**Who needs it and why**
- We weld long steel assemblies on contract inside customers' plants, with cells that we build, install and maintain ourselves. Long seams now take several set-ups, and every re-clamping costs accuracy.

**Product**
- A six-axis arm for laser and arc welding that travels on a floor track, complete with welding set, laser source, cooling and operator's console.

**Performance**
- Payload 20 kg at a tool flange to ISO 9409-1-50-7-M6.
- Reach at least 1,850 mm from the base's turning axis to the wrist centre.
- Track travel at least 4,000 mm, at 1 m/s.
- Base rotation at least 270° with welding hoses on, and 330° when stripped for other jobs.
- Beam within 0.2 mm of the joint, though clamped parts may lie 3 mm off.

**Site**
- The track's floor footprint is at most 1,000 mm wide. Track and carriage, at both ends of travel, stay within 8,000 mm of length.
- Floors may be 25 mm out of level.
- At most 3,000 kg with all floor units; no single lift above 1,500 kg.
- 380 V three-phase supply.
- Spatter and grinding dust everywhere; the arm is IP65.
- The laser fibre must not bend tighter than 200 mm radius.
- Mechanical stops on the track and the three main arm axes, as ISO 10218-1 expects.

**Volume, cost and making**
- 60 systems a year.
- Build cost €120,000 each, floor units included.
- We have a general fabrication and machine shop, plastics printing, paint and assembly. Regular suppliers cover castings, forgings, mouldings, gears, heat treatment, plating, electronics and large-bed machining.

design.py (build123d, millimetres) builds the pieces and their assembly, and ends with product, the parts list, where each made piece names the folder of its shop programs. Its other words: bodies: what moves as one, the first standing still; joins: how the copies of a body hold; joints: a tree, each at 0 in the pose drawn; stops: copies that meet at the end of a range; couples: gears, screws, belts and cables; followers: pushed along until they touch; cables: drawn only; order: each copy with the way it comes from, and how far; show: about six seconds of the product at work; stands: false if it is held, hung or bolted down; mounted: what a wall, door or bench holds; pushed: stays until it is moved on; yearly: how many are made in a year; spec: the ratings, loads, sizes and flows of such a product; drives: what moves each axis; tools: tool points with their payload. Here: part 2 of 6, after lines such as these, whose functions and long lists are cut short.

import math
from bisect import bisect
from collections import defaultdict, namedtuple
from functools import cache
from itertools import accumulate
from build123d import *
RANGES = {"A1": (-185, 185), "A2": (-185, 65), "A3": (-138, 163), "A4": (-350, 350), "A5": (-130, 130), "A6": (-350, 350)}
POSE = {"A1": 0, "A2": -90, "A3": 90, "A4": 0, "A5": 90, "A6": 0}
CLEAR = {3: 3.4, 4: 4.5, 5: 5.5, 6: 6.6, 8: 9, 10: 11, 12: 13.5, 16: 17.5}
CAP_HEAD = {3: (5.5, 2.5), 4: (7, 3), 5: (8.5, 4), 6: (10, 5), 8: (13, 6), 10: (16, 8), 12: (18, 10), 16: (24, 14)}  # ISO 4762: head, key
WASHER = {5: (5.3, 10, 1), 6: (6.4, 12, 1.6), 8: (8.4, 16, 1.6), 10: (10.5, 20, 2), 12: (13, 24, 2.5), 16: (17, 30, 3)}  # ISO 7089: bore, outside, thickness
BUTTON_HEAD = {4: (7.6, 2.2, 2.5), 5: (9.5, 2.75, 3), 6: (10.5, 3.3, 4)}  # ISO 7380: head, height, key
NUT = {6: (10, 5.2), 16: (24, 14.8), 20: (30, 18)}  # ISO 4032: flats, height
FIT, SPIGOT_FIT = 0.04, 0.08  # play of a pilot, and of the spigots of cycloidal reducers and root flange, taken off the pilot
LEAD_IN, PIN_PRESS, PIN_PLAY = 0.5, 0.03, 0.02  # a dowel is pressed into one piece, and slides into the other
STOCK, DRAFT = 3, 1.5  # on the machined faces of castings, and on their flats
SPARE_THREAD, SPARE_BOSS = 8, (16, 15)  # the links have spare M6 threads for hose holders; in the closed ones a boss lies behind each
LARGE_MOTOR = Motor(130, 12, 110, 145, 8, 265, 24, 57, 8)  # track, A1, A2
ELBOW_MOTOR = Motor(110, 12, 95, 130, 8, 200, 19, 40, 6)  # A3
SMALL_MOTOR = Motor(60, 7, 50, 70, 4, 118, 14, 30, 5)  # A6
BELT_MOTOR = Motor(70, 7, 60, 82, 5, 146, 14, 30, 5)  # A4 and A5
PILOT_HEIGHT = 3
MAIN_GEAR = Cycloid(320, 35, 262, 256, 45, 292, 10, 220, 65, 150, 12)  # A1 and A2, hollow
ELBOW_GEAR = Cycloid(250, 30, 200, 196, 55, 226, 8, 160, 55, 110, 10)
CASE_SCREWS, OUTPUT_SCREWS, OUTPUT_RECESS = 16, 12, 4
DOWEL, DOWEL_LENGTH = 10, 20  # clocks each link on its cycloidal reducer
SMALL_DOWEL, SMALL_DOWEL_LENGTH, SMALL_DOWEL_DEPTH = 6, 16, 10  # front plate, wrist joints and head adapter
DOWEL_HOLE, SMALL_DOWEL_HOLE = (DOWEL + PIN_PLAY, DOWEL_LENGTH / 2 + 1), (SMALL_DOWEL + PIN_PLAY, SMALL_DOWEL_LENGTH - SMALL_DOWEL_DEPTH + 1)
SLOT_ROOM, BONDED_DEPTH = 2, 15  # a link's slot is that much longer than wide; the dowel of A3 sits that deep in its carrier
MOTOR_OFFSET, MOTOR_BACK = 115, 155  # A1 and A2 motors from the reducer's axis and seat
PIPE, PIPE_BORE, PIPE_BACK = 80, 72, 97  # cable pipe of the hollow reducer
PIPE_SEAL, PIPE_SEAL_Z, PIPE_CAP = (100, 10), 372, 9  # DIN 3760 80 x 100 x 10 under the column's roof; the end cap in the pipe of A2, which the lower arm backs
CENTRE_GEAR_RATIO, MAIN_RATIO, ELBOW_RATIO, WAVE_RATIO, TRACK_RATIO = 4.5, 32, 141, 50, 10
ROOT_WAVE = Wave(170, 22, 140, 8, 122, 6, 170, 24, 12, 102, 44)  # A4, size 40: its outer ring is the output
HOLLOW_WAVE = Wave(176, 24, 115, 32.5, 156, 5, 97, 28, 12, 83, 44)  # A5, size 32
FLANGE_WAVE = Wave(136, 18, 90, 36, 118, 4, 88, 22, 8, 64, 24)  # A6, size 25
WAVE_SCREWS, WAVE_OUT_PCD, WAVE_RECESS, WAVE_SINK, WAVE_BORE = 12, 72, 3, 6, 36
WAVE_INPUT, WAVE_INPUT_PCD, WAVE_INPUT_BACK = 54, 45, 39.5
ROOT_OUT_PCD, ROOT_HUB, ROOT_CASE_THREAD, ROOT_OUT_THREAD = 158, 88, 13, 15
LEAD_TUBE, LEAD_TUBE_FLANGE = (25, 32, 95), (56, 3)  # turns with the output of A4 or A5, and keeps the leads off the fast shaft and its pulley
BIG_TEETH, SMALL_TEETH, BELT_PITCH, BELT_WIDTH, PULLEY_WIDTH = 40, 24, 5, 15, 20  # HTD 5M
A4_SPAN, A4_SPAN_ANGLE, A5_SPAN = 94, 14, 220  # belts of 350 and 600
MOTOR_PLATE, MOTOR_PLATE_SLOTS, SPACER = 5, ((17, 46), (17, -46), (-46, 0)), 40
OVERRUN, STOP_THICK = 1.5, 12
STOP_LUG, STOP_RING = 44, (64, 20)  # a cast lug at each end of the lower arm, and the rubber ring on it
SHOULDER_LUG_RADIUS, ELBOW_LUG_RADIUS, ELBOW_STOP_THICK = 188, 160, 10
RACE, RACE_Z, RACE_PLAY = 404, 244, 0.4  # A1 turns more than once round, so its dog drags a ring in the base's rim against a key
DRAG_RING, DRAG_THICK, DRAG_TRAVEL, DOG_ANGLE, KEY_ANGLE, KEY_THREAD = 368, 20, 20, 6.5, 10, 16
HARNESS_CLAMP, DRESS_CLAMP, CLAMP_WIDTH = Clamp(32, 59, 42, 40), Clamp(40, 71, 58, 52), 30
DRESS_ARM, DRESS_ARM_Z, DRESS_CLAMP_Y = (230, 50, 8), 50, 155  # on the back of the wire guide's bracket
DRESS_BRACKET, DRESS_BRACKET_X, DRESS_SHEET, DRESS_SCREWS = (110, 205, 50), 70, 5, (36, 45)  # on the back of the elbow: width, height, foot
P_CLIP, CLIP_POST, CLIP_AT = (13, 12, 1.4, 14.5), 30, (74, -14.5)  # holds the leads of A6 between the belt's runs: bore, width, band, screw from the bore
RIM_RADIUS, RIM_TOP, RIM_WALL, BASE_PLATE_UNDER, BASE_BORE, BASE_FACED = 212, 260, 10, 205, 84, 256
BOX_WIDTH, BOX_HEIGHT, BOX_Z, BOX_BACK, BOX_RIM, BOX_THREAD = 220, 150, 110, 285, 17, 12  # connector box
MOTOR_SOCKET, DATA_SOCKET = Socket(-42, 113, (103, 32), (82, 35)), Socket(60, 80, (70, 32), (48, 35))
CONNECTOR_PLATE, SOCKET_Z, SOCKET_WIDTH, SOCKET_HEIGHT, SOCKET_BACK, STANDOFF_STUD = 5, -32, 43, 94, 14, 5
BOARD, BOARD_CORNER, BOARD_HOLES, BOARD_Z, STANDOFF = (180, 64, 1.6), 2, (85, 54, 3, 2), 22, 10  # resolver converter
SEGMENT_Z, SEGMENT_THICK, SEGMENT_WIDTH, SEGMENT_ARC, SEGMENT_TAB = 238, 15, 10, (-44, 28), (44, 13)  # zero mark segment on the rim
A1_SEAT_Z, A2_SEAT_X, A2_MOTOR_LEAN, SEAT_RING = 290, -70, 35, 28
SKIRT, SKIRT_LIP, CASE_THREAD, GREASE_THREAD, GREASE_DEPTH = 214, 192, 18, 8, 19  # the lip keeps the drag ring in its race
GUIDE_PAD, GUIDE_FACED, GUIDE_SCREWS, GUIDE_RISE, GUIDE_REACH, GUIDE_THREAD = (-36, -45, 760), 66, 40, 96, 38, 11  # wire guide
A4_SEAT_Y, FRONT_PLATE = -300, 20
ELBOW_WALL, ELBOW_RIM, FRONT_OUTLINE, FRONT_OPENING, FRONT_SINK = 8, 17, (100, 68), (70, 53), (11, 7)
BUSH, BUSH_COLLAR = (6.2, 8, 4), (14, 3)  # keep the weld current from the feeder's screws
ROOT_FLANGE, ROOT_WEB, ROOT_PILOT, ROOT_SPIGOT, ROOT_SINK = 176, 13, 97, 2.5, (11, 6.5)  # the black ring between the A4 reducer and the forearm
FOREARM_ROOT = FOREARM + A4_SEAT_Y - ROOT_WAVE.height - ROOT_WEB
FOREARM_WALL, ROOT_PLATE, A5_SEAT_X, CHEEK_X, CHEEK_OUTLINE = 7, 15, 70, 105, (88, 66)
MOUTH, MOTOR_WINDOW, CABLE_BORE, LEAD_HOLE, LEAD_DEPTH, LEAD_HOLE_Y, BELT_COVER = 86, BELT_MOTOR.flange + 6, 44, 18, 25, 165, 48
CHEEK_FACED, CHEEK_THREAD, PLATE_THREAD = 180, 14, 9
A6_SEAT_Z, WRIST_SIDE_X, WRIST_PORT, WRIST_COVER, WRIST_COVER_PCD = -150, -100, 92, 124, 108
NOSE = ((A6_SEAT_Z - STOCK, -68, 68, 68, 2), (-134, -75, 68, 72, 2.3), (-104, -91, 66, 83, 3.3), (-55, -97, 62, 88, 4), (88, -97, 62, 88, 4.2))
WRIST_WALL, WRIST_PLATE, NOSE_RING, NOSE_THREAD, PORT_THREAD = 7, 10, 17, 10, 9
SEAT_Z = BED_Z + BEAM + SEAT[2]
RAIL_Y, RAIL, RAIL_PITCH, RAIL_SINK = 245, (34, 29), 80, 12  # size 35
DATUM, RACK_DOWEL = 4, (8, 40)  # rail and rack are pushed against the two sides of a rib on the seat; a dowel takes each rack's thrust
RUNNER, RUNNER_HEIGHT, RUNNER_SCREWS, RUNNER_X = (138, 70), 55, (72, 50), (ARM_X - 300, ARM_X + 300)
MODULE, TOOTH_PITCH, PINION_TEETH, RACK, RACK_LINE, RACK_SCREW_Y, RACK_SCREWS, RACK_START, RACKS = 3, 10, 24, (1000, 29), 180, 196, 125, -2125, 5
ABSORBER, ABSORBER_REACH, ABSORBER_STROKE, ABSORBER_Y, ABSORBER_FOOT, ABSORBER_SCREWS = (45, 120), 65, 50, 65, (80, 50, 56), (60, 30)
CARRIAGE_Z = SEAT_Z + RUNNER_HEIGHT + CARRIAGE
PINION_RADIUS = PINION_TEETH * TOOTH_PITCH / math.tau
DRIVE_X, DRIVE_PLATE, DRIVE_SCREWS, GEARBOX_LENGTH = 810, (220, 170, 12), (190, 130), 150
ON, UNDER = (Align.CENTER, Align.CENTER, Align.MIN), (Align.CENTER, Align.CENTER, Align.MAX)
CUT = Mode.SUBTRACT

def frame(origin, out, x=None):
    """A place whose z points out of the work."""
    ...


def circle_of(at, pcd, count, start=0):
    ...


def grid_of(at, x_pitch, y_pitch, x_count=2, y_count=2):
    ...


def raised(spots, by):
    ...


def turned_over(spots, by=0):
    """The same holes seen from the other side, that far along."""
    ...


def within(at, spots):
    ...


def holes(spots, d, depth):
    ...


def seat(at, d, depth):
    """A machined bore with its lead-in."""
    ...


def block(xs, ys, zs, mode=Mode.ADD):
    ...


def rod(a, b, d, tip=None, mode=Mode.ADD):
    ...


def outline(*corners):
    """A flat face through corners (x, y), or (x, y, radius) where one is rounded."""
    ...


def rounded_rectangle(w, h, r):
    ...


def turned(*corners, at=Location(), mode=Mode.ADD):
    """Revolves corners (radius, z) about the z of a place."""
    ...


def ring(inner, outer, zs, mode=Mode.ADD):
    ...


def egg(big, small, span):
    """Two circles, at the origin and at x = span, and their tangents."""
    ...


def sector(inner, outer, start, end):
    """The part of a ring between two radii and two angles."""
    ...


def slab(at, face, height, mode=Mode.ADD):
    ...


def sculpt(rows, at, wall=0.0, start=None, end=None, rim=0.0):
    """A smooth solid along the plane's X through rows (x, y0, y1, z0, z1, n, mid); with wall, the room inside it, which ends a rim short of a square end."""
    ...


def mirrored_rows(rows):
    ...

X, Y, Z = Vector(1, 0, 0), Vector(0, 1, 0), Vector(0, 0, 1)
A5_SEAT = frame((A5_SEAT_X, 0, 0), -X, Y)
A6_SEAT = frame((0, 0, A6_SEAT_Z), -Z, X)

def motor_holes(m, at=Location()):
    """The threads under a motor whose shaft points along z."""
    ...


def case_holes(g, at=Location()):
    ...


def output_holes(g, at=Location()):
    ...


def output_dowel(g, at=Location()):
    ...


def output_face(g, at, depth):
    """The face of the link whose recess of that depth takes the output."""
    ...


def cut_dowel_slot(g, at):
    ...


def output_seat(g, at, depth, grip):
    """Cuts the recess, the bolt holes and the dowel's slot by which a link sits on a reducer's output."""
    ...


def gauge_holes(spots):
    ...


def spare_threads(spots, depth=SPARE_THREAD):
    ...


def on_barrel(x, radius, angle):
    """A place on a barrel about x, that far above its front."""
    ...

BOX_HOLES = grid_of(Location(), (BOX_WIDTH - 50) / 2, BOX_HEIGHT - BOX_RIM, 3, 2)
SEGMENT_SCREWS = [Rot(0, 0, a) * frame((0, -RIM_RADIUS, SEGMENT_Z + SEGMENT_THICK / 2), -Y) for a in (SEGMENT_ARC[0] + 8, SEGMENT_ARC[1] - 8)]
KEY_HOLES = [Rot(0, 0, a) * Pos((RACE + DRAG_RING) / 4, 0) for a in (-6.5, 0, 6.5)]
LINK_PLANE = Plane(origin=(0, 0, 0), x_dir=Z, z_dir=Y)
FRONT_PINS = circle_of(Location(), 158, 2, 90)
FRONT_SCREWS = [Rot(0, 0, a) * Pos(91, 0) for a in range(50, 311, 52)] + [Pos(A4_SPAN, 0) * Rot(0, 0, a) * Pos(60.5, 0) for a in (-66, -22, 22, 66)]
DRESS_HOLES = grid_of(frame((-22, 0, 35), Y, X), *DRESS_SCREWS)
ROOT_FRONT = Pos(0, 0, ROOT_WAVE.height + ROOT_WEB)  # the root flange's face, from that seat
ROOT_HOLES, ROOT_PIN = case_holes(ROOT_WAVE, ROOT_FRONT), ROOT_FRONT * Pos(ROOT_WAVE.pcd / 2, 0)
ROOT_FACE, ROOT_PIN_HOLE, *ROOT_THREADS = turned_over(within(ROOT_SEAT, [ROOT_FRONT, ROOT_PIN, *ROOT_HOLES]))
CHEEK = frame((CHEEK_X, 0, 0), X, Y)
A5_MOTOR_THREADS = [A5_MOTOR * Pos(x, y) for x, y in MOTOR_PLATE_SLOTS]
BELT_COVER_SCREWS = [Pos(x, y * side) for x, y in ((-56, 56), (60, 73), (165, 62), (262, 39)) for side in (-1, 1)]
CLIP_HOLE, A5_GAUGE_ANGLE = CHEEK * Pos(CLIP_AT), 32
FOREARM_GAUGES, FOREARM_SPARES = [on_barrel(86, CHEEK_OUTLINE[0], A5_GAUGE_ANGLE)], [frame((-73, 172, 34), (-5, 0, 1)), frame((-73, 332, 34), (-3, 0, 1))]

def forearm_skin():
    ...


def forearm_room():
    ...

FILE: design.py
@cache
def make_forearm():
    with BuildPart() as forearm:
        add(forearm_skin())
        add(forearm_room(), mode=CUT)
        block((-100, 100), (FOREARM_ROOT, FOREARM_ROOT + 5), (-100, 100), CUT)
        seat(ROOT_FACE, ROOT_PILOT, WAVE_RECESS)
        holes(ROOT_THREADS, 6, ROOT_PLATE)
        holes([ROOT_PIN_HOLE], *SMALL_DOWEL_HOLE)
        block((CHEEK_X, 200), (-100, 500), (-100, 100), CUT)
        holes(raised([A5_SEAT], 5), CHEEK_FACED, 5)
        seat(A5_SEAT, HOLLOW_WAVE.body, CHEEK_X - A5_SEAT_X)
        holes(case_holes(HOLLOW_WAVE, A5_SEAT), HOLLOW_WAVE.screw, CHEEK_THREAD)
        holes([*A5_MOTOR_THREADS, CLIP_HOLE], 5, PLATE_THREAD)
        holes(within(CHEEK, BELT_COVER_SCREWS), 4, PLATE_THREAD)
        holes([CHEEK * Pos(LEAD_HOLE_Y, 0)], LEAD_HOLE, LEAD_DEPTH)
        gauge_holes(FOREARM_GAUGES)
        spare_threads(FOREARM_SPARES)
    return forearm.part


WRIST_FACE = A5_SEAT_X - HOLLOW_WAVE.height + WAVE_RECESS
WRIST_SIDE = frame((WRIST_SIDE_X, 0, 0), -X, Y)
WRIST_COVER_SCREWS = circle_of(Location(), WRIST_COVER_PCD, 4, 45)
WRIST_END = dict(end=(NOSE[-1][0], "y"))
WRIST_CLEAR = 184  # milled free of the A5 reducer's flange
WRIST_TUBE_SEAT, WRIST_GAUGES = output_face(HOLLOW_WAVE, A5_SEAT, 0), [on_barrel(25, 87, A5_GAUGE_ANGLE), frame((0, 70, -143), Y)]
WRIST_SPARES = [on_barrel(-59, 87, 30), on_barrel(-24, 88, 73), on_barrel(2, 88, 58), frame((-65, -72, -108), (-1, -2, -1))]


@cache
def wrist_skin():
    with BuildPart() as skin:
        add(sculpt(mirrored_rows(NOSE), LINK_PLANE, **WRIST_END))
        rod((WRIST_FACE + STOCK, 0, 0), (100, 0, 0), WRIST_CLEAR - 4, mode=CUT)
        rod((-70, 0, 0), (WRIST_SIDE_X - STOCK, 0, 0), WRIST_COVER + 4, WRIST_COVER)
    return skin.part


@cache
def wrist_room():
    with BuildPart() as room:
        add(sculpt(mirrored_rows(NOSE[1:]), LINK_PLANE, WRIST_WALL, rim=1, **WRIST_END))
        rod((WRIST_FACE - WRIST_PLATE, 0, 0), (100, 0, 0), WRIST_CLEAR + 2 * WRIST_WALL, mode=CUT)
        rod((0, 0, A6_SEAT_Z - STOCK), (0, 0, A6_SEAT_Z + 30), FLANGE_WAVE.body - 2 * STOCK)
        rod((-60, 0, 0), (WRIST_SIDE_X - STOCK, 0, 0), WRIST_PORT)
        rod((20, 0, 0), (WRIST_FACE + STOCK, 0, 0), CABLE_BORE)
        holes(WRIST_SPARES, *SPARE_BOSS)
    return room.part


@cache
def make_wrist_housing():
    with BuildPart() as housing:
        add(wrist_skin())
        add(wrist_room(), mode=CUT)
        rod((WRIST_FACE, 0, 0), (100, 0, 0), WRIST_CLEAR, mode=CUT)
        output_seat(HOLLOW_WAVE, A5_SEAT, WAVE_RECESS, WRIST_PLATE - WAVE_RECESS)
        holes([WRIST_TUBE_SEAT], *LEAD_TUBE_FLANGE)
        gauge_holes(WRIST_GAUGES)
        spare_threads(WRIST_SPARES)
        holes(raised([A6_SEAT], 5), 160, 5)
        seat(A6_SEAT, FLANGE_WAVE.body, NOSE_RING + 1)
        holes(case_holes(FLANGE_WAVE, A6_SEAT), FLANGE_WAVE.screw, NOSE_THREAD)
        holes(raised([WRIST_SIDE], 5), WRIST_COVER + 6, 5)
        holes(within(WRIST_SIDE, WRIST_COVER_SCREWS), 4, PORT_THREAD)
    return housing.part


# ================================================================ bought drives
# AC servo motor
def motor_layout(m):
    """Room and bearing across; bearing width, front bearing, rear bearing, brake and resolver along."""
    width = round(0.55 * m.shaft)
    return 0.82 * m.flange, round(2.15 * m.shaft), width, -m.plate, -0.62 * m.length, -0.74 * m.length, -0.88 * m.length


def motor_plugs(m):
    """The power socket and the resolver socket."""
    if m is LARGE_MOTOR:
        return [frame((0, m.flange / 2 + 22, -m.length + back), Y) for back in (85, 35)]
    return [frame((0, side * m.flange / 5, -m.length - 9), -Z) for side in (1, -1)]


def motor_frame(m):
    room, bearing, width, front, rear, brake, _ = motor_layout(m)
    flats = m.flange - 1
    with BuildPart() as case:
        slab(Location(), rounded_rectangle(m.flange, m.flange, m.flange / 10), -m.plate)
        with BuildSketch(Plane.XY.offset(-m.plate)):
            RegularPolygon(flats / 2 - m.flange / 130, 8, major_radius=False, rotation=22.5)
        extrude(amount=m.plate - m.length)
        chamfer(case.faces().sort_by(Axis.Z)[0].edges(), m.flange / 26)
        Cylinder((m.pilot - FIT) / 2, PILOT_HEIGHT, align=ON)
        for plug in motor_plugs(m):
            rod((plug * Pos(0, 0, -26 if m is LARGE_MOTOR else -10)).position, plug.position, m.flange / 5 + 2)
        for z in (rear, brake - 0.12 * m.length):  # seams of the brake's housing
            with BuildSketch(Plane.XY.offset(z)):
                Circle(m.flange / 2 + 8)
                RegularPolygon(flats / 2 - 2, 8, major_radius=False, rotation=22.5, mode=CUT)
            extrude(amount=0.8, mode=CUT)
        turned((0, PILOT_HEIGHT), (0.8 * m.shaft, PILOT_HEIGHT), (0.8 * m.shaft, -4), (m.shaft / 2 + 1, -4), (m.shaft / 2 + 1, front), (bearing / 2, front), (bearing / 2, front - width),
               (room / 2, front - width), (room / 2, rear), (bearing / 2, rear), (bearing / 2, rear - width), (m.shaft / 2 + 1, rear - width), (m.shaft / 2 + 1, brake),
               (room / 2, brake), (room / 2, 4 - m.length), (0, 4 - m.length), mode=CUT)
        holes(circle_of(Location(), m.pcd, 4, 45), CLEAR[m.screw], m.plate)
    return case.part


def motor_stator(m):
    room, _, width, front, rear, *_ = motor_layout(m)
    a, b, head, bore = front - width - 2, rear + 2, m.flange / 9, m.flange / 4
    with BuildPart() as stator:
        turned((bore + 2, a, 1), (room / 2 - 4, a, 1), (room / 2 - 4, a - head), (room / 2, a - head), (room / 2, b + head), (room / 2 - 4, b + head), (room / 2 - 4, b, 1), (bore + 2, b, 1),
               (bore + 2, b + head), (bore, b + head), (bore, a - head), (bore + 2, a - head))
    return stator.part


def motor_rotor(m):
    _, _, width, front, rear, *_ = motor_layout(m)
    r, head, core = (m.shaft - FIT) / 2, m.flange / 9 + 2, m.flange / 4 - 0.8
    with BuildPart() as rotor:
        turned((0, m.reach), (r - 0.5, m.reach), (r, m.reach - 0.5), (r, front - width - 0.1), (r + 3, front - width - 0.1), (r + 3, front - width - head), (core, front - width - head),
               (core, rear + head), (r + 3, rear + head), (r + 3, rear + 0.1), (r, rear + 0.1), (r, 6 - m.length), (0, 6 - m.length))
        block((0, m.shaft / 2 + 0.4 * m.key), (-m.key / 2, m.key / 2), (PILOT_HEIGHT + 5, m.reach - 3))  # parallel key, DIN 6885
        if m.shaft > SMALL_MOTOR.shaft:
            holes([Pos(0, 0, m.reach)], 8, 20)
    return rotor.part


def motor_bearing(m):
    _, outer, width, *_ = motor_layout(m)
    with BuildPart() as bearing:
        ring(m.shaft, outer, (0, -width))
        for z in (0, 0.5 - width):  # shields
            ring(m.shaft + 6, outer - 6, (z, z - 0.5), CUT)
    return bearing.part


def motor_brake(m):
    room, *_, brake, resolver = motor_layout(m)
    with BuildPart() as coil:
        ring(m.shaft + 0.2, room, (brake, resolver + 2))
        ring(0.7 * room, room, (brake - 3, brake - 5), CUT)  # lining between armature and end plate
    return coil.part


def motor_resolver(m):
    room, *_, resolver = motor_layout(m)
    with BuildPart() as coil:
        turned((m.shaft / 2 + 0.4, resolver), (room / 2, resolver), (room / 2, resolver - 2), (m.shaft + 4, resolver - 2), (m.shaft + 4, 7 - m.length), (m.shaft / 2 + 0.4, 7 - m.length))
    return coil.part


def lip_seal(inner, outer, top, width):
    """The lip is drawn as moulded, smaller than its shaft."""
    corners = ((0.15, 0), (1, 0), (1, width), (0.8, width), (0.8, 2.5), (0.55, 2.5), (0.4, width - 0.5), (-0.13, width - 2))
    with BuildPart() as seal:
        turned(*[((inner + share * (outer - inner)) / 2, top - down) for share, down in corners])
    return seal.part


def make_pipe_seal():
    return lip_seal(PIPE, PIPE_SEAL[0] + 0.3, PIPE_SEAL[1], PIPE_SEAL[1])


def motor_seal(m):
    return lip_seal(m.shaft, 1.6 * m.shaft, PILOT_HEIGHT, PILOT_HEIGHT + 4)


# Two-stage cycloidal reducer
RING_PINS, BEARING_DEEP = 30, 18


def cycloid_room(g):
    return g.output / 2 + 8


def cycloid_case(g):
    room, spigot, top = cycloid_room(g), (g.spigot - SPIGOT_FIT) / 2, g.height - OUTPUT_RECESS - 1
    with BuildPart() as case:
        back = [(room, -g.depth)] if g is MAIN_GEAR else [(room, -44), (22, -44), (22, -g.depth + 4), (ELBOW_MOTOR.pilot / 2, -g.depth + 4), (ELBOW_MOTOR.pilot / 2, -g.depth)]
        turned(*back, (spigot - 1, -g.depth), (spigot, 1 - g.depth), (spigot, 0), (g.flange / 2, 0), (g.flange / 2, g.thick - 2), (g.flange / 2 - 2, g.thick),
               (g.body / 2, g.thick), (g.body / 2, top), (room, top))
        with Locations(*circle_of(Pos(0, 0, -17), 2 * room, RING_PINS)):
            Cylinder(4, 36, align=ON)
        holes(case_holes(g, Pos(0, 0, g.thick)), CLEAR[g.screw], g.thick)
        if g is ELBOW_GEAR:
            holes(motor_holes(ELBOW_MOTOR, Pos(0, 0, -g.depth)), ELBOW_MOTOR.screw, 11)
    return case.part


def crank_spots(g, z):
    return circle_of(Pos(0, 0, z), 1.2 * cycloid_room(g), 3, 60)


def cycloid_carrier(g):
    race, r = cycloid_room(g) - BEARING_DEEP - FIT, (g.output - FIT) / 2
    with BuildPart() as carrier:
        turned((0, 20), (race, 20), (race, g.height - 16.9), (r, g.height - 16.9), (r, g.height - 0.5), (r - 0.5, g.height), (0, g.height))
        turned((0, -42.7), (race + 4, -42.7), (race + 4, -40.1), (race, -40.1), (race, -18), (0, -18))
        with Locations(*crank_spots(g, -18)):
            Cylinder(g.output / 14, 38, align=ON)  # crankshafts
        if g is MAIN_GEAR:
            rod((0, 0, -PIPE_BACK), (0, 0, 20), PIPE)
            ring(PIPE - 2, PIPE + 10, (-77.2, -80))  # retaining ring of the centre gear
            turned((0, -PIPE_BACK), (PIPE_BORE / 2 + 3, -PIPE_BACK), (PIPE_BORE / 2, 6 - PIPE_BACK, 8), (PIPE_BORE / 2, g.height), (0, g.height), mode=CUT)
        else:
            rod((0, 0, -43), (0, 0, -17), 33, mode=CUT)
        holes(output_holes(g), g.out_screw, 2 * g.out_screw)
        holes([output_dowel(g)], *((DOWEL - PIN_PRESS, DOWEL_LENGTH / 2) if g is MAIN_GEAR else (DOWEL + PIN_PLAY, BONDED_DEPTH)))
    return carrier.part


def cycloid_disc(g):
    lobes, mean = RING_PINS - 1, cycloid_room(g) - 6.5
    with BuildPart() as disc:
        with BuildSketch():
            with BuildLine():
                Spline(*[spot.position * (1 + 2 * math.cos(math.pi * k / 2) / mean) for k, spot in enumerate(circle_of(Location(), 2 * mean, 4 * lobes))], periodic=True)
            make_face()
            Circle(PIPE / 2 + 4 if g is MAIN_GEAR else 20, mode=CUT)
        extrude(amount=16)
        holes(crank_spots(g, 16), g.output / 7, 16)
    return disc.part


def cycloid_bearing(g):
    outer = cycloid_room(g)
    with BuildPart() as bearing:
        turned((outer - BEARING_DEEP, 0), (outer - 12, 0), (outer - 11, 3), (outer - 7, 3), (outer - 6, 0), (outer, 0), (outer, 18), (outer - 6, 18), (outer - 7, 15), (outer - 11, 15), (outer - 12, 18), (outer - BEARING_DEEP, 18))
    return bearing.part


def cycloid_seal(g):
    return lip_seal(g.output, 2 * cycloid_room(g), g.height - OUTPUT_RECESS - 1, 9)


PINION_PITCH_RADIUS = MOTOR_OFFSET / (1 + CENTRE_GEAR_RATIO)


@cache
def make_centre_gear():
    rim = MOTOR_OFFSET - PINION_PITCH_RADIUS - 0.1
    with BuildPart() as gear:
        turned((PIPE / 2 + 0.03, -43), (50, -43), (50, -58), (rim - 10, -58), (rim - 10, -52), (rim, -52), (rim, -77), (rim - 10, -77), (rim - 10, -70), (50, -70), (50, -77), (PIPE / 2 + 0.03, -77))
    return gear.part


def keyed_bore(m, zs):
    rod((0, 0, zs[0]), (0, 0, zs[1]), m.shaft, mode=CUT)
    block((0, m.shaft / 2 + 0.4 * m.key + 0.2), (-m.key / 2, m.key / 2), zs, CUT)


def input_gear(m, tip, d):
    """Sits on the motor's keyed shaft, and a screw in the shaft's end holds it."""
    with BuildPart() as gear:
        turned((0, PILOT_HEIGHT + 2), (d / 2 - 1.5, PILOT_HEIGHT + 2), (d / 2 - 1.5, tip - 30), (d / 2, tip - 28), (d / 2, tip - 1), (d / 2 - 1, tip), (0, tip))
        keyed_bore(m, (0, m.reach))
        holes([Pos(0, 0, tip)], CLEAR[8], tip - m.reach)
        holes([Pos(0, 0, tip)], 14, tip - m.reach - 15)
    return gear.part

# Strain wave reducer
def wave_case(g):
    r, cup, race, back = (g.body - FIT) / 2, g.cup / 2, g.output / 2 + 8, g.depth - 10
    with BuildPart() as case:
        pilot = [(g.shaft / 2 + FIT, -g.depth)] if g is HOLLOW_WAVE else [(g.shaft / 2 + FIT, 4 - g.depth), (SMALL_MOTOR.pilot / 2, 4 - g.depth), (SMALL_MOTOR.pilot / 2, -g.depth)]
        turned(*pilot, (r - 0.8, -g.depth), (r, 0.8 - g.depth), (r, 0), (g.flange / 2, 0), (g.flange / 2, g.thick - 1.5), (g.flange / 2 - 1.5, g.thick), (g.output / 2 + 0.4, g.thick),
               (g.output / 2 + 0.4, g.thick - 3), (race, g.thick - 3), (race, 5), (cup + 5, 5), (cup + 5, 12 - back), (cup + 0.2, 12 - back), (cup + 0.2, -back), (g.shaft / 2 + FIT, -back))
        holes(case_holes(g, Pos(0, 0, g.thick)), CLEAR[g.screw], g.thick)
        holes(case_holes(g, Pos(0, 0, g.thick)), CAP_HEAD[g.screw][0] + 1, WAVE_SINK)
        if g is FLANGE_WAVE:
            holes(motor_holes(SMALL_MOTOR, Pos(0, 0, -g.depth)), SMALL_MOTOR.screw, 9.5)
    return case.part


def wave_output(g):
    """The output flange with the flexible cup."""
    r, cup, back = (g.output - FIT) / 2, g.cup / 2, g.depth - 11
    with BuildPart() as output:
        centre = [(g.shaft / 2 + 0.3, 5.3), (g.shaft / 2 + 0.3, g.height)] if g is HOLLOW_WAVE else [(0, 5.3), (0, g.height)]
        turned(*centre, (r - 0.5, g.height), (r, g.height - 0.5), (r, 5.3), (cup, 5.3), (cup, -back), (cup - 1.2, -back), (cup - 1.2, 5.3))
        holes(output_holes(g), 5, 12)
        holes([output_dowel(g)], SMALL_DOWEL + PIN_PLAY, SMALL_DOWEL_DEPTH)
    return output.part


def wave_bearing(g):
    with BuildPart() as bearing:
        ring(g.output, g.output + 16, (5, g.thick - 3))
    return bearing.part


def hollow_shaft(g, end, cam_z):
    r, cam, neck = g.shaft / 2, g.cup / 2 - 1.4, -HOLLOW_WAVE.depth - 0.3
    turned((WAVE_BORE / 2, end), (r, end), (r, cam_z + 11), (cam, cam_z + 11), (cam, cam_z), (r, cam_z), (r, neck), ((WAVE_INPUT - FIT) / 2, neck),
           ((WAVE_INPUT - FIT) / 2, -WAVE_INPUT_BACK), (WAVE_BORE / 2, -WAVE_INPUT_BACK))
    holes(PULLEY_HOLES, 4, 6.5)


def wave_generator(g):
    r, cam, back = g.shaft / 2, g.cup / 2 - 1.4, g.depth - 10.2
    with BuildPart() as shaft:
        if g is HOLLOW_WAVE:
            hollow_shaft(g, g.height - 1, -back)
        else:
            turned((0, 5), (r, 5), (r, 11 - back), (cam, 11 - back), (cam, -back), (r, -back), (r, 4.5 - g.depth), (0, 4.5 - g.depth))
            keyed_bore(SMALL_MOTOR, (-g.depth, SMALL_MOTOR.reach - g.depth))
    return shaft.part


# The A4 unit is of the hat type: its case is screwed from behind, and crossed rollers of 133 pitch carry the outer ring.
ROLLERS, ROLLERS_Z = (124, 142), (6, 18)
ROOT_CASE_HOLES = turned_over(case_holes(ROOT_WAVE), -ROOT_WAVE.depth)


@cache
def make_root_wave_case():
    g, back = ROOT_WAVE, -HOLLOW_WAVE.depth
    r, bore, cup = (g.body - FIT) / 2, g.shaft / 2 + FIT, g.cup / 2 + 0.2
    with BuildPart() as case:
        turned((bore, back), (ROOT_HUB / 2, back), (ROOT_HUB / 2, -g.depth), (r - 0.8, -g.depth), (r, 0.8 - g.depth), (r, ROLLERS_Z[0]), (ROLLERS[0] / 2, ROLLERS_Z[0]),
               (ROLLERS[0] / 2, ROLLERS_Z[1]), (cup, ROLLERS_Z[1]), (cup, -3), (bore, -3))
        holes(ROOT_CASE_HOLES, g.screw, ROOT_CASE_THREAD)
    return case.part


@cache
def make_root_wave_bearing():
    with BuildPart() as bearing:
        ring(ROLLERS[0], ROLLERS[1] - FIT, ROLLERS_Z)
    return bearing.part


@cache
def make_root_wave_output():
    """The outer ring with the flexible hat."""
    g = ROOT_WAVE
    r, cup, brim = (g.output - FIT) / 2, g.cup / 2, ROLLERS_Z[1] + 0.1
    with BuildPart() as output:
        turned((WAVE_BORE / 2, g.height), (r - 0.5, g.height), (r, g.height - 0.5), (r, g.height - g.thick), (ROLLERS[1] / 2, g.height - g.thick), (ROLLERS[1] / 2, brim),
               (cup, brim), (cup, -2), (cup - 1.2, -2), (cup - 1.2, brim), (WAVE_BORE / 2, brim))
        holes(output_holes(g), g.screw, ROOT_OUT_THREAD)
        holes([output_dowel(g)], SMALL_DOWEL - PIN_PRESS, SMALL_DOWEL_DEPTH)
    return output.part


@cache
def make_root_wave_generator():
    with BuildPart() as shaft:
        hollow_shaft(ROOT_WAVE, ROLLERS_Z[1] - 0.5, -2.8)
    return shaft.part


PULLEY_HOLES = turned_over(circle_of(Pos(0, 0, -WAVE_INPUT_BACK), WAVE_INPUT_PCD, 6))
PULLEY_MIDDLE = -WAVE_INPUT_BACK - PULLEY_WIDTH / 2 - 0.5


def pulley_radius(teeth):
    return teeth * BELT_PITCH / math.tau - 0.57


def pulley_rim(teeth):
    """One flange, toward +z. The two pulleys of a belt have theirs on opposite sides, so that it slides on, and is guided both ways."""
    r, w = pulley_radius(teeth), BELT_WIDTH / 2 + 1
    turned((0, -PULLEY_WIDTH / 2), (r - 1, -PULLEY_WIDTH / 2), (r, -w), (r, w), (r + 3, w), (r + 3, PULLEY_WIDTH / 2), (0, PULLEY_WIDTH / 2))
    holes(circle_of(Pos(0, 0, w), 2 * r - 1, teeth, 180 / teeth), 3.05, w + PULLEY_WIDTH / 2)


@cache
def make_big_pulley():
    with BuildPart() as pulley:
        pulley_rim(BIG_TEETH)
        rod((0, 0, PULLEY_WIDTH / 2), (0, 0, PULLEY_WIDTH / 2 + 3), WAVE_INPUT + 6)
        holes([Pos(0, 0, PULLEY_WIDTH / 2 + 3)], WAVE_INPUT, 2.5)
        holes([Pos(0, 0, PULLEY_WIDTH)], WAVE_BORE, 2 * PULLEY_WIDTH)
        holes(circle_of(Pos(0, 0, PULLEY_WIDTH), WAVE_INPUT_PCD, 6), CLEAR[4], 2 * PULLEY_WIDTH)
    return pulley.part


SET_SCREW = frame((BELT_MOTOR.shaft / 2 + 0.4 * BELT_MOTOR.key + 8, 0, 0), X)  # bears on the key


@cache
def make_small_pulley():
    with BuildPart() as pulley:
        pulley_rim(SMALL_TEETH)
        keyed_bore(BELT_MOTOR, (-PULLEY_WIDTH, PULLEY_WIDTH))
        holes(raised([SET_SCREW], 5), 4, 13)
    return pulley.part


def belt(span):
    big, small = pulley_radius(BIG_TEETH), pulley_radius(SMALL_TEETH)
    with BuildPart() as band:
        slab(Pos(0, 0, -BELT_WIDTH / 2), egg(big + 1.8, small + 1.8, span), BELT_WIDTH)
        slab(Pos(0, 0, -BELT_WIDTH / 2), egg(big + 0.02, small + 0.02, span), BELT_WIDTH, CUT)
    return band.part


# Planetary gearbox of the track: its flange seats on z = 0 and the shaft points down.
GEARBOX_SHAFT, GEARBOX_KEY, GEARBOX_COLLAR, PINION_Z = 32, (10, 3), 40, SEAT_Z + 2 - CARRIAGE_Z - DRIVE_PLATE[2]  # key DIN 6885, and its height over the shaft
PINION_WIDTH, PINION_HUB, PINION_WASHER = RACK[1] - 3, (56, 30), (13, 44, 4)
PINION_TOP, SHAFT_END = PINION_Z + PINION_WIDTH + PINION_HUB[1], frame((0, 0, PINION_Z + 1), -Z)
GEARBOX_TWIST = 45  # of the motor's flange, so that a driver passes it
GEARBOX_INPUT = Pos(0, 0, GEARBOX_LENGTH) * Rot(0, 0, GEARBOX_TWIST)


@cache
def make_gearbox_housing():
    m = LARGE_MOTOR
    with BuildPart() as case:
        slab(Location(), rounded_rectangle(m.flange, m.flange, 13), 12)
        slab(GEARBOX_INPUT, rounded_rectangle(m.flange, m.flange, 13), -20)
        rod((0, 0, 0), (0, 0, GEARBOX_LENGTH), 120)
        rod((0, 0, 0), (0, 0, -10), m.pilot - FIT)
        turned((0, -10), (GEARBOX_COLLAR / 2 + FIT, -10), (GEARBOX_COLLAR / 2 + FIT, 30), (50, 30), (50, 75), (20 + FIT, 75), (20 + FIT, GEARBOX_LENGTH - 4), (m.pilot / 2, GEARBOX_LENGTH - 4),
               (m.pilot / 2, GEARBOX_LENGTH), (0, GEARBOX_LENGTH), mode=CUT)
        holes(circle_of(Pos(0, 0, 12), m.pcd, 4, 45), CLEAR[m.screw], 12)
        holes(circle_of(GEARBOX_INPUT, m.pcd, 4, 45), m.screw, 20)
    return case.part


@cache
def make_gearbox_output():
    with BuildPart() as carrier:
        turned((0, PINION_Z + 1), (GEARBOX_SHAFT / 2, PINION_Z + 1), (GEARBOX_SHAFT / 2, PINION_TOP), (GEARBOX_COLLAR / 2, PINION_TOP), (GEARBOX_COLLAR / 2, 30.2), (48, 30.2), (48, 44), (0, 44))
        with Locations(*circle_of(Pos(0, 0, 44), 54.6, 3)):  # planets
            Cylinder(22, 26, align=ON)
        block((0, GEARBOX_SHAFT / 2 + GEARBOX_KEY[1]), (-GEARBOX_KEY[0] / 2, GEARBOX_KEY[0] / 2), (PINION_Z + 3, PINION_TOP - 3))
        holes([SHAFT_END], 12, 28)
    return carrier.part


@cache
def make_gearbox_sun():
    with BuildPart() as sun:
        turned((0, 44.3), (5, 44.3), (5, 72), (24, 72), (24, 74.8), (20, 74.8), (20, GEARBOX_LENGTH - 5), (0, GEARBOX_LENGTH - 5))
        keyed_bore(LARGE_MOTOR, (GEARBOX_LENGTH, GEARBOX_LENGTH - LARGE_MOTOR.reach))
    return sun.part


HELIX = math.acos(math.pi * MODULE / TOOTH_PITCH)
FLANK, BACKLASH = math.atan(math.tan(math.radians(20)) / math.cos(HELIX)), 0.3


@cache
def make_pinion():
    base, root, tip = PINION_RADIUS * math.cos(FLANK), PINION_RADIUS - 1.25 * MODULE, PINION_RADIUS + MODULE
    roll = lambda r: math.tan(a := math.acos(min(base / r, 1))) - a
    half = lambda r: (TOOTH_PITCH / 2 - BACKLASH) / 2 / PINION_RADIUS + roll(PINION_RADIUS) - roll(r)
    point = lambda r, k, side: Vector(r, 0).rotate(Axis.Z, math.degrees(side * half(r)) + 90 + 360 * k / PINION_TEETH)
    radii = (root, base + 0.4, PINION_RADIUS, tip)
    with BuildSketch() as teeth:
        with BuildLine():
            for k in range(PINION_TEETH):
                for side in (-1, 1):
                    Line(point(radii[0], k, side), point(radii[1], k, side))
                    ThreePointArc(*[point(r, k, side) for r in radii[1:]])
                Line(point(tip, k, -1), point(tip, k, 1))
                Line(point(root, k, 1), point(root, k + 1, -1))
        make_face()
    twist = math.degrees(PINION_WIDTH * math.tan(HELIX) / PINION_RADIUS)
    with BuildPart() as pinion:
        add(Solid.extrude_linear_with_rotation(Rot(0, 0, -twist / 2) * teeth.face(), (0, 0, 0), (0, 0, PINION_WIDTH), twist))
        rod((0, 0, PINION_WIDTH), (0, 0, PINION_TOP - PINION_Z), PINION_HUB[0])
        holes([Pos(0, 0, PINION_TOP - PINION_Z)], GEARBOX_SHAFT, PINION_TOP - PINION_Z)
        block((0, GEARBOX_SHAFT / 2 + GEARBOX_KEY[1] + 0.3), (-GEARBOX_KEY[0] / 2, GEARBOX_KEY[0] / 2), (0, PINION_TOP - PINION_Z), CUT)
    return pinion.part


RACK_PIN = Pos(0, RACK_SCREW_Y - RACK_LINE, RACK[1])
RACK_HOLES = grid_of(RACK_PIN, RACK_SCREWS, 0, RACK[0] // RACK_SCREWS, 1)


@cache
def make_rack():
    """Its pitch line runs along x, and the teeth point to -y."""
    length, size = RACK
    middle = SEAT_Z + 2 + PINION_WIDTH / 2 - SEAT_Z
    lean = math.tan(HELIX)
    shift = (DRIVE_X - RACK_START) % TOOTH_PITCH + middle * lean
    gap = lambda y: TOOTH_PITCH / 4 - y * math.tan(FLANK)
    with BuildPart() as rack:
        corners = [(shift + k * TOOTH_PITCH - length / 2 + side * gap(y), y) for k in range(-2, length // TOOTH_PITCH + 2)
                   for side, y in ((-1, -MODULE), (-1, 1.25 * MODULE), (1, 1.25 * MODULE), (1, -MODULE))]
        add(Solid.extrude(outline(*corners, (corners[-1][0], size - MODULE), (corners[0][0], size - MODULE)), Vector(-size * lean, 0, size)))
        block((-length / 2, length / 2), (-size, size), (-1, size + 1), Mode.INTERSECT)
        holes(RACK_HOLES, CLEAR[8], size)
        holes(RACK_HOLES, 14, 9)
        holes([RACK_PIN], RACK_DOWEL[0] + PIN_PLAY, size)
    return rack.part


def rail_section(play):
    w, waist, h = RAIL[0] / 2 + play, 12.5 + play, RAIL[1] + play
    side = [(w, 0), (w, 13), (waist, 17), (waist, 19.5), (w, 23), (w, h - 1.5), (w - 1.5, h)]
    return outline(*side, *[(-y, z) for y, z in side[::-1]])


RUNNER_HOLES, RUNNER_PORT = grid_of(Pos(0, 0, RUNNER_HEIGHT), *RUNNER_SCREWS), (RUNNER[0] / 2 + 10, 41)


def rail_holes(length):
    return grid_of(Pos(0, 0, RAIL[1]), RAIL_PITCH, 0, length // RAIL_PITCH, 1)


def rail(length):
    with BuildPart() as bar:
        slab(frame((-length / 2, 0, 0), X, Y), rail_section(0), length)
        holes(rail_holes(length), CLEAR[8], RAIL[1])
        holes(rail_holes(length), 14, RAIL_SINK)
    return bar.part


@cache
def make_runner_block():
    with BuildPart() as runner:
        block((-53, 53), (-RUNNER[1] / 2, RUNNER[1] / 2), (7.5, RUNNER_HEIGHT))
        block((-RUNNER[0] / 2, RUNNER[0] / 2), (1 - RUNNER[1] / 2, RUNNER[1] / 2 - 1), (7.5, RUNNER_HEIGHT - 4))  # end caps with scrapers
        rod((RUNNER[0] / 2, 0, RUNNER_PORT[1]), (RUNNER_PORT[0], 0, RUNNER_PORT[1]), 7)  # oil port
        slab(frame((-100, 0, 0), X, Y), rail_section(0.05), 200, CUT)
        holes(RUNNER_HOLES, 8, 14)
    return runner.part


# ================================================================ standard parts
def screw(size):
    """A socket screw named as "M8x25" (ISO 4762) or "B6x10" (ISO 7380)."""
    d, length = map(int, size[1:].split("x"))
    head, height, key = (CAP_HEAD[d][0], d, CAP_HEAD[d][1]) if size[0] == "M" else BUTTON_HEAD[d]
    crown = [(head / 2, 0.9 * d), (head / 2 - 0.1 * d, d)] if size[0] == "M" else [(head / 2, 0.15 * height), (0.38 * head, 0.7 * height), (0.6 * key + 0.2, height)]
    with BuildPart() as part:
        turned((0, -length), (d / 2 - 0.5, -length), (d / 2, 0.5 - length), (d / 2, 0), (head / 2, 0), *crown, (0, height))
        with BuildSketch(Plane.XY.offset(height)):
            RegularPolygon(key / 2, 6, major_radius=False)
        extrude(amount=-0.55 * height, mode=CUT)
    return part.part


def nut(d):
    with BuildPart() as part:
        with BuildSketch():
            RegularPolygon(NUT[d][0] / 2, 6, major_radius=False)
            Circle(d / 2, mode=CUT)
        extrude(amount=NUT[d][1])
    return part.part


def pin(d, zs):
    with BuildPart() as part:
        rod((0, 0, zs[0]), (0, 0, zs[1]), d)
        chamfer(part.edges().filter_by(GeomType.CIRCLE), 0.6)
    return part.part


def diamond_pin(d, length, seated):
    """Its standing end is relieved along x, which points at the pilot or the round dowel, so that it only sets the angle."""
    with BuildPart() as part:
        add(pin(d, (0, length)))
        for x, y in ((-1, -1), (-1, 1), (1, -1), (1, 1)):
            slab(Pos(0, 0, seated), outline((x * 0.38 * d, 0), (x * d, 0), (x * d, y * d / 2), (x * 0.1 * d, y * d / 2)), length, CUT)
    return part.part


def socket_pin(d, length, key):
    """A headless screw or plug, with its top on z = 0."""
    with BuildPart() as part:
        add(pin(d, (-length, 0)))
        with BuildSketch():
            RegularPolygon(key / 2, 6, major_radius=False)
        extrude(amount=-key, mode=CUT)
    return part.part


def sleeve(inner, outer, length):
    with BuildPart() as part:
        ring(inner, outer, (0, length))
    return part.part


@cache
def make_standoff():
    with BuildPart() as part:
        with BuildSketch():
            RegularPolygon(2.75, 6, major_radius=False)
        extrude(amount=STANDOFF)
        rod((0, 0, 0), (0, 0, -STANDOFF_STUD), 3)
        holes([Pos(0, 0, STANDOFF)], 3, 7)
    return part.part


def sealing_cap(d, tight, wall):
    """Drawn as moulded, that much over its cast hole; a bead springs out behind the wall."""
    r = (d + tight) / 2
    with BuildPart() as cap:
        turned((0, 1.5), (r + 3, 1.5), (r + 3, 0), (r, 0), (r, -wall), (r + 1, -wall - 1), (r - 1, -wall - 4), (r - 4, -wall - 4), (r - 4, 0), (0, 0))
    return cap.part


@cache
def make_pipe_cap():
    """A steel cup in a rubber coat; it lies flush in its bore."""
    r = (PIPE_BORE + 0.3) / 2
    with BuildPart() as cap:
        turned((0, 0), (r, 0), (r, 1 - PIPE_CAP), (r - 1, -PIPE_CAP), (r - 3, -PIPE_CAP), (r - 3, -2.5), (0, -2.5))
    return cap.part


@cache
def make_relief_valve():
    with BuildPart() as valve:
        with BuildSketch():
            RegularPolygon(5.5, 6, major_radius=False)
        extrude(amount=6)
        turned((0, -5.5), (GREASE_THREAD / 2, -5.5), (GREASE_THREAD / 2, 0), (3.5, 0), (3.5, 9, 1), (0, 9))
    return valve.part


def clamp_holes(c, at=Location()):
    return grid_of(at * Pos(0, 0, c.height), c.pitch, 0, 2, 1)


def conduit_clamp(c):
    """Both halves; the conduit runs along y."""
    with BuildPart() as clamp:
        slab(Location(), rounded_rectangle(c.length, CLAMP_WIDTH, 4), c.height)
        rod((0, -CLAMP_WIDTH, c.height / 2), (0, CLAMP_WIDTH, c.height / 2), c.bore, mode=CUT)
        holes(clamp_holes(c), CLEAR[6], c.height)
    return clamp.part


@cache
def make_lead_clip():
    """Its screw is on the origin, and the leads run along y."""
    bore, width, band, reach = P_CLIP
    with BuildPart() as clip:
        block((-reach, width / 2), (-width / 2, width / 2), (0, 2 * band))
        rod((-reach, -width / 2, bore / 2 + band), (-reach, width / 2, bore / 2 + band), bore + 2 * band)
        rod((-reach, -width, bore / 2 + band), (-reach, width, bore / 2 + band), bore, mode=CUT)
        holes([Pos(0, 0, 2 * band)], WASHER[5][0], 2 * band)
    return clip.part


# Hydraulic absorber: the origin is on its axis at the carriage's end, z points to the end plate and y up.
ABSORBER_ROD, ABSORBER_HEAD, ABSORBER_BACK = 14, (35, 12), 8
ABSORBER_HOLES = grid_of(frame((0, -ABSORBER_FOOT[2] / 2, -ABSORBER_BACK - ABSORBER_FOOT[1] / 2), -Y, X), *ABSORBER_SCREWS)


@cache
def make_absorber_body():
    (d, length), (w, deep, h) = ABSORBER, ABSORBER_FOOT
    with BuildPart() as body:
        block((-w / 2, w / 2), (-h / 2, h / 2), (-ABSORBER_BACK - deep, -ABSORBER_BACK))
        rod((0, 0, -length), (0, 0, 0), d)
        holes([Location()], ABSORBER_ROD + FIT, length - 20)
        holes(ABSORBER_HOLES, CLEAR[10], h)
    return body.part


@cache
def make_absorber_plunger():
    with BuildPart() as plunger:
        rod((0, 0, ABSORBER_STROKE + 25 - ABSORBER[1]), (0, 0, ABSORBER_REACH), ABSORBER_ROD)
        rod((0, 0, ABSORBER_REACH - ABSORBER_HEAD[1]), (0, 0, ABSORBER_REACH), ABSORBER_HEAD[0])
    return plunger.part


@cache
def make_insulating_bush():
    with BuildPart() as bush:
        ring(*BUSH[:2], (0.5 - BUSH[2], 0))
        ring(BUSH[0], BUSH_COLLAR[0], (0, BUSH_COLLAR[1]))
    return bush.part


LUG_THICK, LUG_END, TOOTHED_WASHER = 1.5, (30, 0, 4), (6.4, 11, 0.7)


@cache
def make_toothed_washer():
    """DIN 6798 A, pressed flat."""
    bore, outside, thick = TOOTHED_WASHER
    with BuildPart() as washer:
        ring(bore, outside, (0, thick))
        with PolarLocations(outside / 2, 12):
            Box(2.6, 0.5, thick, align=ON, mode=CUT)
    return washer.part


@cache
def make_earth_lug():
    with BuildPart() as lug:
        slab(Location(), egg(6, 3.5, 16), LUG_THICK)
        rod((14, 0, LUG_END[2]), LUG_END, 7.8)
        holes([Pos(0, 0, LUG_THICK)], WASHER[6][0], LUG_THICK)
    return lug.part


@cache
def make_grease_nipple():
    with BuildPart() as nipple:
        with BuildSketch():
            RegularPolygon(4.5, 6, major_radius=False)
        extrude(amount=3)
        turned((0, -5.5), (GREASE_THREAD / 2, -5.5), (GREASE_THREAD / 2, 0), (3, 0), (3, 3), (2.4, 5), (3.2, 7), (3.2, 8), (1.6, 10.5), (0, 10.5))
    return nipple.part


def gland(g):
    with BuildPart() as body:
        with BuildSketch():
            RegularPolygon(g.flats / 2, 6, major_radius=False)
        extrude(amount=8)
        turned((0, -g.length), (g.thread / 2, -g.length), (g.thread / 2, 0), (g.flats / 2 - 1, 0), (g.flats / 2 - 1, g.height, 4), (0, g.height))
        holes([Pos(0, 0, g.height)], g.bore, g.height + g.length)
        holes([Pos(0, 0, g.height)], g.socket, g.height - 8)
    return body.part


# ================================================================ the arm's plates and covers
SOCKETS = {socket: Pos(socket.x, SOCKET_Z, CONNECTOR_PLATE) for socket in (MOTOR_SOCKET, DATA_SOCKET)}
BOARD_SPOTS = grid_of(Pos(0, BOARD_Z), *BOARD_HOLES)
SOCKET_HOLES = [spot for socket, at in SOCKETS.items() for spot in grid_of(at, *socket.screws)]
STANDOFF_HOLES = raised(BOARD_SPOTS, CONNECTOR_PLATE)


@cache
def make_connector_plate():
    with BuildPart() as plate:
        slab(Location(), rounded_rectangle(BOX_WIDTH, BOX_HEIGHT, 22), CONNECTOR_PLATE)
        holes(raised(BOX_HOLES, CONNECTOR_PLATE), CLEAR[5], CONNECTOR_PLATE)
        for socket, at in SOCKETS.items():
            slab(at, rounded_rectangle(*socket.cut_out, 3), -CONNECTOR_PLATE, CUT)
        holes(SOCKET_HOLES, 4, CONNECTOR_PLATE)
        holes(STANDOFF_HOLES, 3, CONNECTOR_PLATE)
    return plate.part


def harness_socket(s):
    """Heavy-duty rectangular connector with its locking lever and the plugged hood."""
    with BuildPart() as socket:
        slab(Location(), rounded_rectangle(s.length, SOCKET_WIDTH, 4), 4)
        slab(Location(), rounded_rectangle(s.length - 20, SOCKET_WIDTH, 5), 29)
        slab(Location(), rounded_rectangle(s.cut_out[0] - 2, s.cut_out[1] - 2, 3), -SOCKET_BACK)
        loft([Pos(0, 0, 29) * rounded_rectangle(s.length - 21, SOCKET_WIDTH - 1, 5), Pos(0, 0, SOCKET_HEIGHT - 20) * rounded_rectangle(s.length - 30, SOCKET_WIDTH - 5, 8)])
        rod((0, 0, SOCKET_HEIGHT - 20), (0, 0, SOCKET_HEIGHT), 30)
        for side in (-1, 1):
            block((-18, 18), (side * 18, side * (SOCKET_WIDTH / 2 + 4)), (14, 38))
        holes(grid_of(Pos(0, 0, 4), *s.screws), CLEAR[4], 4)
    return socket.part


@cache
def make_resolver_board():
    with BuildPart() as board:
        slab(Location(), rounded_rectangle(*BOARD[:2], BOARD_CORNER), BOARD[2])
        holes(grid_of(Pos(0, 0, BOARD[2]), *BOARD_HOLES), 3.2, BOARD[2])
    return board.part


SEGMENT_HOLES = raised(within(Pos(0, 0, -SEGMENT_Z), SEGMENT_SCREWS), SEGMENT_WIDTH)
SEGMENT_GAUGE = frame((0, -RIM_RADIUS - SEGMENT_WIDTH - SEGMENT_TAB[1], SEGMENT_THICK / 2), -Y)


@cache
def make_zero_segment():
    """Carries the mastering hole of A1, at the front of the base's rim."""
    outer, (width, reach) = RIM_RADIUS + SEGMENT_WIDTH, SEGMENT_TAB
    with BuildPart() as segment:
        slab(Rot(0, 0, -90), sector(RIM_RADIUS, outer, *SEGMENT_ARC), SEGMENT_THICK)
        block((-width / 2, width / 2), (-outer - reach, 5 - outer), (0, SEGMENT_THICK))
        holes(SEGMENT_HOLES, CLEAR[5], SEGMENT_WIDTH + 1)
        gauge_holes([SEGMENT_GAUGE])
    return segment.part


# A stop is a plate under some of a reducer's case screws, drawn from that reducer's seat. Its arc is the one that the lug may not enter.
Stop = namedtuple("Stop", "gear screws reach arc thick")


def barred_arc(axis, lug_at, lug_radius, way):
    """The lug stands at an angle from the seat's x in the pose, and goes that way round as the axis counts up."""
    low, high = sorted(lug_at + way * (end - POSE[axis]) for end in RANGES[axis])
    margin = OVERRUN + math.degrees(math.asin(STOP_RING[0] / 2 / lug_radius))
    return high + margin, low + 360 - margin


DOG = Stop(MAIN_GEAR, (-2, -1, 0, 1), DRAG_RING / 2 - 3, (-DOG_ANGLE, DOG_ANGLE), STOP_THICK)
SHOULDER_STOP = Stop(MAIN_GEAR, (3, 4, 5, 6), SHOULDER_LUG_RADIUS + 8, barred_arc("A2", -A2_MOTOR_LEAN, SHOULDER_LUG_RADIUS, -1), STOP_THICK)
ELBOW_STOP = Stop(ELBOW_GEAR, (11, 12, 13), ELBOW_LUG_RADIUS + 8, barred_arc("A3", 180, ELBOW_LUG_RADIUS, 1), ELBOW_STOP_THICK)


def stop_holes(s, at=Location()):
    return [case_holes(s.gear, at * Pos(0, 0, s.gear.thick + s.thick))[k] for k in s.screws]


def stop_plate(s):
    g, step = s.gear, 360 / CASE_SCREWS
    with BuildPart() as plate:
        slab(Pos(0, 0, g.thick), sector(g.body / 2 + 2, g.flange / 2, (s.screws[0] + 0.2) * step, (s.screws[-1] + 0.8) * step), s.thick)
        slab(Pos(0, 0, g.thick), sector(g.body / 2 + 2, s.reach, *s.arc), s.thick)
        holes(stop_holes(s), CLEAR[g.screw], s.thick)
    return plate.part


def make_stop_dog():
    return stop_plate(DOG)


def make_shoulder_stop():
    return stop_plate(SHOULDER_STOP)


def make_elbow_stop():
    return stop_plate(ELBOW_STOP)


@cache
def make_stop_ring():
    """Stretched over its lug."""
    with BuildPart() as buffer:
        ring(STOP_LUG, STOP_RING[0], (0, STOP_RING[1]))
    return buffer.part


@cache
def make_drag_ring():
    """Lies greased in the base's race. The dog meets its tooth at 167 degrees either way, and drags it until one of its ends meets the key."""
    gap = KEY_ANGLE + DRAG_TRAVEL
    with BuildPart() as slider:
        slab(Location(), sector(DRAG_RING / 2, RACE / 2 - RACE_PLAY, gap, 360 - gap), DRAG_THICK)
        slab(Rot(0, 0, 180), sector(MAIN_GEAR.flange / 2 + 3, DRAG_RING / 2 + 1, -DOG_ANGLE, DOG_ANGLE), DRAG_THICK)
    return slider.part


@cache
def make_stop_key():
    with BuildPart() as key:
        slab(Location(), sector(DRAG_RING / 2, RACE / 2 - RACE_PLAY, -KEY_ANGLE, KEY_ANGLE), STOP_THICK)
        holes(raised(KEY_HOLES, STOP_THICK), CLEAR[8], STOP_THICK)
    return key.part


def bent_section(corners, thick):
    """The section of a bent sheet whose outer face runs through the corners, turning left, with an inner radius of one thickness."""
    ways = [(Vector(b) - Vector(a)).normalized() for a, b in zip(corners, corners[1:])]
    lefts = [Vector(-w.Y, w.X) * thick for w in ways]
    inner = [Vector(c) + shift for c, shift in zip(corners, [lefts[0], *(a + b for a, b in zip(lefts, lefts[1:])), lefts[-1]])]
    bend = lambda k, r: (r,) if 0 < k < len(corners) - 1 else ()
    return outline(*[(*c, *bend(k, 2 * thick)) for k, c in enumerate(corners)], *[(p.X, p.Y, *bend(k, thick)) for k, p in enumerate(inner)][::-1])


ALONG_X = lambda start: frame((start, 0, 0), X, Y)  # a section in y and z
ALONG_Y = lambda start: frame((0, start, 0), -Y, X)  # a section in x and z
GUIDE_BRACKET = ((GUIDE_REACH + 32, GUIDE_RISE), (-26, GUIDE_RISE), (-26, 0), (22, 0))
GUIDE_SHEET, GUIDE_WIDTH, GUIDE_KEY_HOLE = 5, 66, 12
GUIDE_BACK = frame((GUIDE_BRACKET[1][0], 0, DRESS_ARM_Z), -X, Y)
DRESS_ARM_HOLES = grid_of(Location(), GUIDE_SCREWS, 0, 2, 1)
ARM_CLAMP = Pos(DRESS_CLAMP_Y, 0, DRESS_ARM[2])
ARM_CLAMP_THREADS = grid_of(ARM_CLAMP, DRESS_CLAMP.pitch, 0, 2, 1)
BRACKET_CLAMP = Pos(15, DRESS_BRACKET[2] - CLAMP_WIDTH / 2 - 3, DRESS_BRACKET[1])
BRACKET_CLAMP_HOLES = grid_of(BRACKET_CLAMP, DRESS_CLAMP.pitch, 0, 2, 1)


@cache
def make_guide_bracket():
    with BuildPart() as bracket:
        slab(ALONG_Y(GUIDE_WIDTH / 2), bent_section(GUIDE_BRACKET, GUIDE_SHEET), GUIDE_WIDTH)
        holes(grid_of(Pos(0, 0, GUIDE_SHEET), 0, GUIDE_SCREWS, 1, 2), CLEAR[6], GUIDE_SHEET)
        holes(grid_of(Pos(0, 0, GUIDE_RISE), 0, GUIDE_SCREWS, 1, 2), GUIDE_KEY_HOLE, GUIDE_SHEET)  # lets the key through
        holes([Pos(GUIDE_REACH, 0, GUIDE_RISE)], CLEAR[16], GUIDE_SHEET)
        holes(within(GUIDE_BACK, DRESS_ARM_HOLES), CLEAR[6], GUIDE_SHEET)
    return bracket.part


@cache
def make_dress_arm():
    length, width, thick = DRESS_ARM
    with BuildPart() as arm:
        slab(Pos((length - GUIDE_WIDTH) / 2, 0), rounded_rectangle(length, width, 6), thick)
        holes(raised(DRESS_ARM_HOLES, thick), CLEAR[6], thick)
        holes(ARM_CLAMP_THREADS, 6, thick)
    return arm.part


@cache
def make_dress_bracket():
    width, height, foot = DRESS_BRACKET
    with BuildPart() as bracket:
        slab(ALONG_X(-width / 2), bent_section(((foot, height), (0, height), (0, 0)), DRESS_SHEET), width)
        holes(raised(DRESS_HOLES, DRESS_SHEET), CLEAR[6], DRESS_SHEET)
        holes(BRACKET_CLAMP_HOLES, CLEAR[6], DRESS_SHEET)
    return bracket.part


@cache
def make_wire_guide():
    with BuildPart() as guide:
        turned((3, -22), (8, -22), (8, 0), (20, 0), (20, 8), (16, 10), (11, 125), (3, 125))
    return guide.part


A4_MOTOR_THREADS, A4_MOTOR_THREAD = turned_over([Pos(A4_SPAN - x, y) for x, y in MOTOR_PLATE_SLOTS], -FRONT_PLATE), 12
FRONT_GAUGE, FRONT_BORE = frame((-FRONT_OUTLINE[0], 0, -FRONT_PLATE / 2), -X), ROOT_HUB + 4
MOTOR_PLATE_HOLES = circle_of(Pos(0, 0, MOTOR_PLATE), BELT_MOTOR.pcd, 4, 45)

@cache
def make_front_plate():
    """Closes the elbow housing and carries the whole A4 drive; its front face is z = 0."""
    with BuildPart() as plate:
        slab(Location(), egg(*FRONT_OUTLINE, A4_SPAN), -FRONT_PLATE)
        seat(Location(), ROOT_WAVE.body, ROOT_WAVE.depth)
        holes([Location()], FRONT_BORE, FRONT_PLATE)
        holes(case_holes(ROOT_WAVE), CLEAR[ROOT_WAVE.screw], FRONT_PLATE)
        gauge_holes([FRONT_GAUGE])
        holes(FRONT_SCREWS, CLEAR[6], FRONT_PLATE)
        holes(FRONT_SCREWS, *FRONT_SINK)
        holes(FRONT_PINS, SMALL_DOWEL + PIN_PLAY, FRONT_PLATE)
        holes(A4_MOTOR_THREADS, 5, A4_MOTOR_THREAD)
    return plate.part


ROOT_BACK = output_face(ROOT_WAVE, Location(), 0)  # the floor of the root flange's recess
RING_BOLTS, FOREARM_BOLTS = raised(output_holes(ROOT_WAVE), ROOT_WEB), turned_over(ROOT_HOLES, -ROOT_WEB)
ROOT_GAUGE = ROOT_FRONT * frame((-ROOT_FLANGE / 2, 0, -ROOT_WEB / 2), -X)


@cache
def make_root_flange():
    """Drawn from the A4 reducer's seat. It is screwed to the forearm from behind on the bench, and then to the reducer's ring from outside."""
    r, pilot, back, front = ROOT_FLANGE / 2, (ROOT_PILOT - SPIGOT_FIT) / 2, ROOT_WAVE.height - WAVE_RECESS, ROOT_WAVE.height + ROOT_WEB
    with BuildPart() as flange:
        turned((CABLE_BORE / 2, back), (r - 1, back), (r, back + 1), (r, front - 1), (r - 1, front), (pilot, front),
               (pilot, front + ROOT_SPIGOT - 0.5), (pilot - 0.5, front + ROOT_SPIGOT), (CABLE_BORE / 2, front + ROOT_SPIGOT))
        seat(output_face(ROOT_WAVE, Location(), WAVE_RECESS), ROOT_WAVE.output, WAVE_RECESS)
        holes([ROOT_BACK], *LEAD_TUBE_FLANGE)
        holes(RING_BOLTS + FOREARM_BOLTS, CLEAR[6], ROOT_WEB)
        holes(RING_BOLTS + FOREARM_BOLTS, *ROOT_SINK)
        cut_dowel_slot(ROOT_WAVE, Location())
        holes([ROOT_PIN], SMALL_DOWEL - PIN_PRESS, SMALL_DOWEL_DEPTH)
        gauge_holes([ROOT_GAUGE])
    return flange.part


TUBE_LIP, TUBE_PLAY = 1.5, 0.1


@cache
def make_lead_tube():
    """Its flange lies on the reducer's output, shut in by the next link."""
    (bore, outside, length), (flange, thick), lip = LEAD_TUBE, LEAD_TUBE_FLANGE, TUBE_LIP
    rim = (flange - TUBE_PLAY) / 2
    with BuildPart() as tube:
        turned((bore / 2, thick, lip), (rim - LEAD_IN, thick), (rim, thick - LEAD_IN), (rim, 0), (outside / 2, 0), (outside / 2, -length, lip), (bore / 2, -length, lip))
    return tube.part
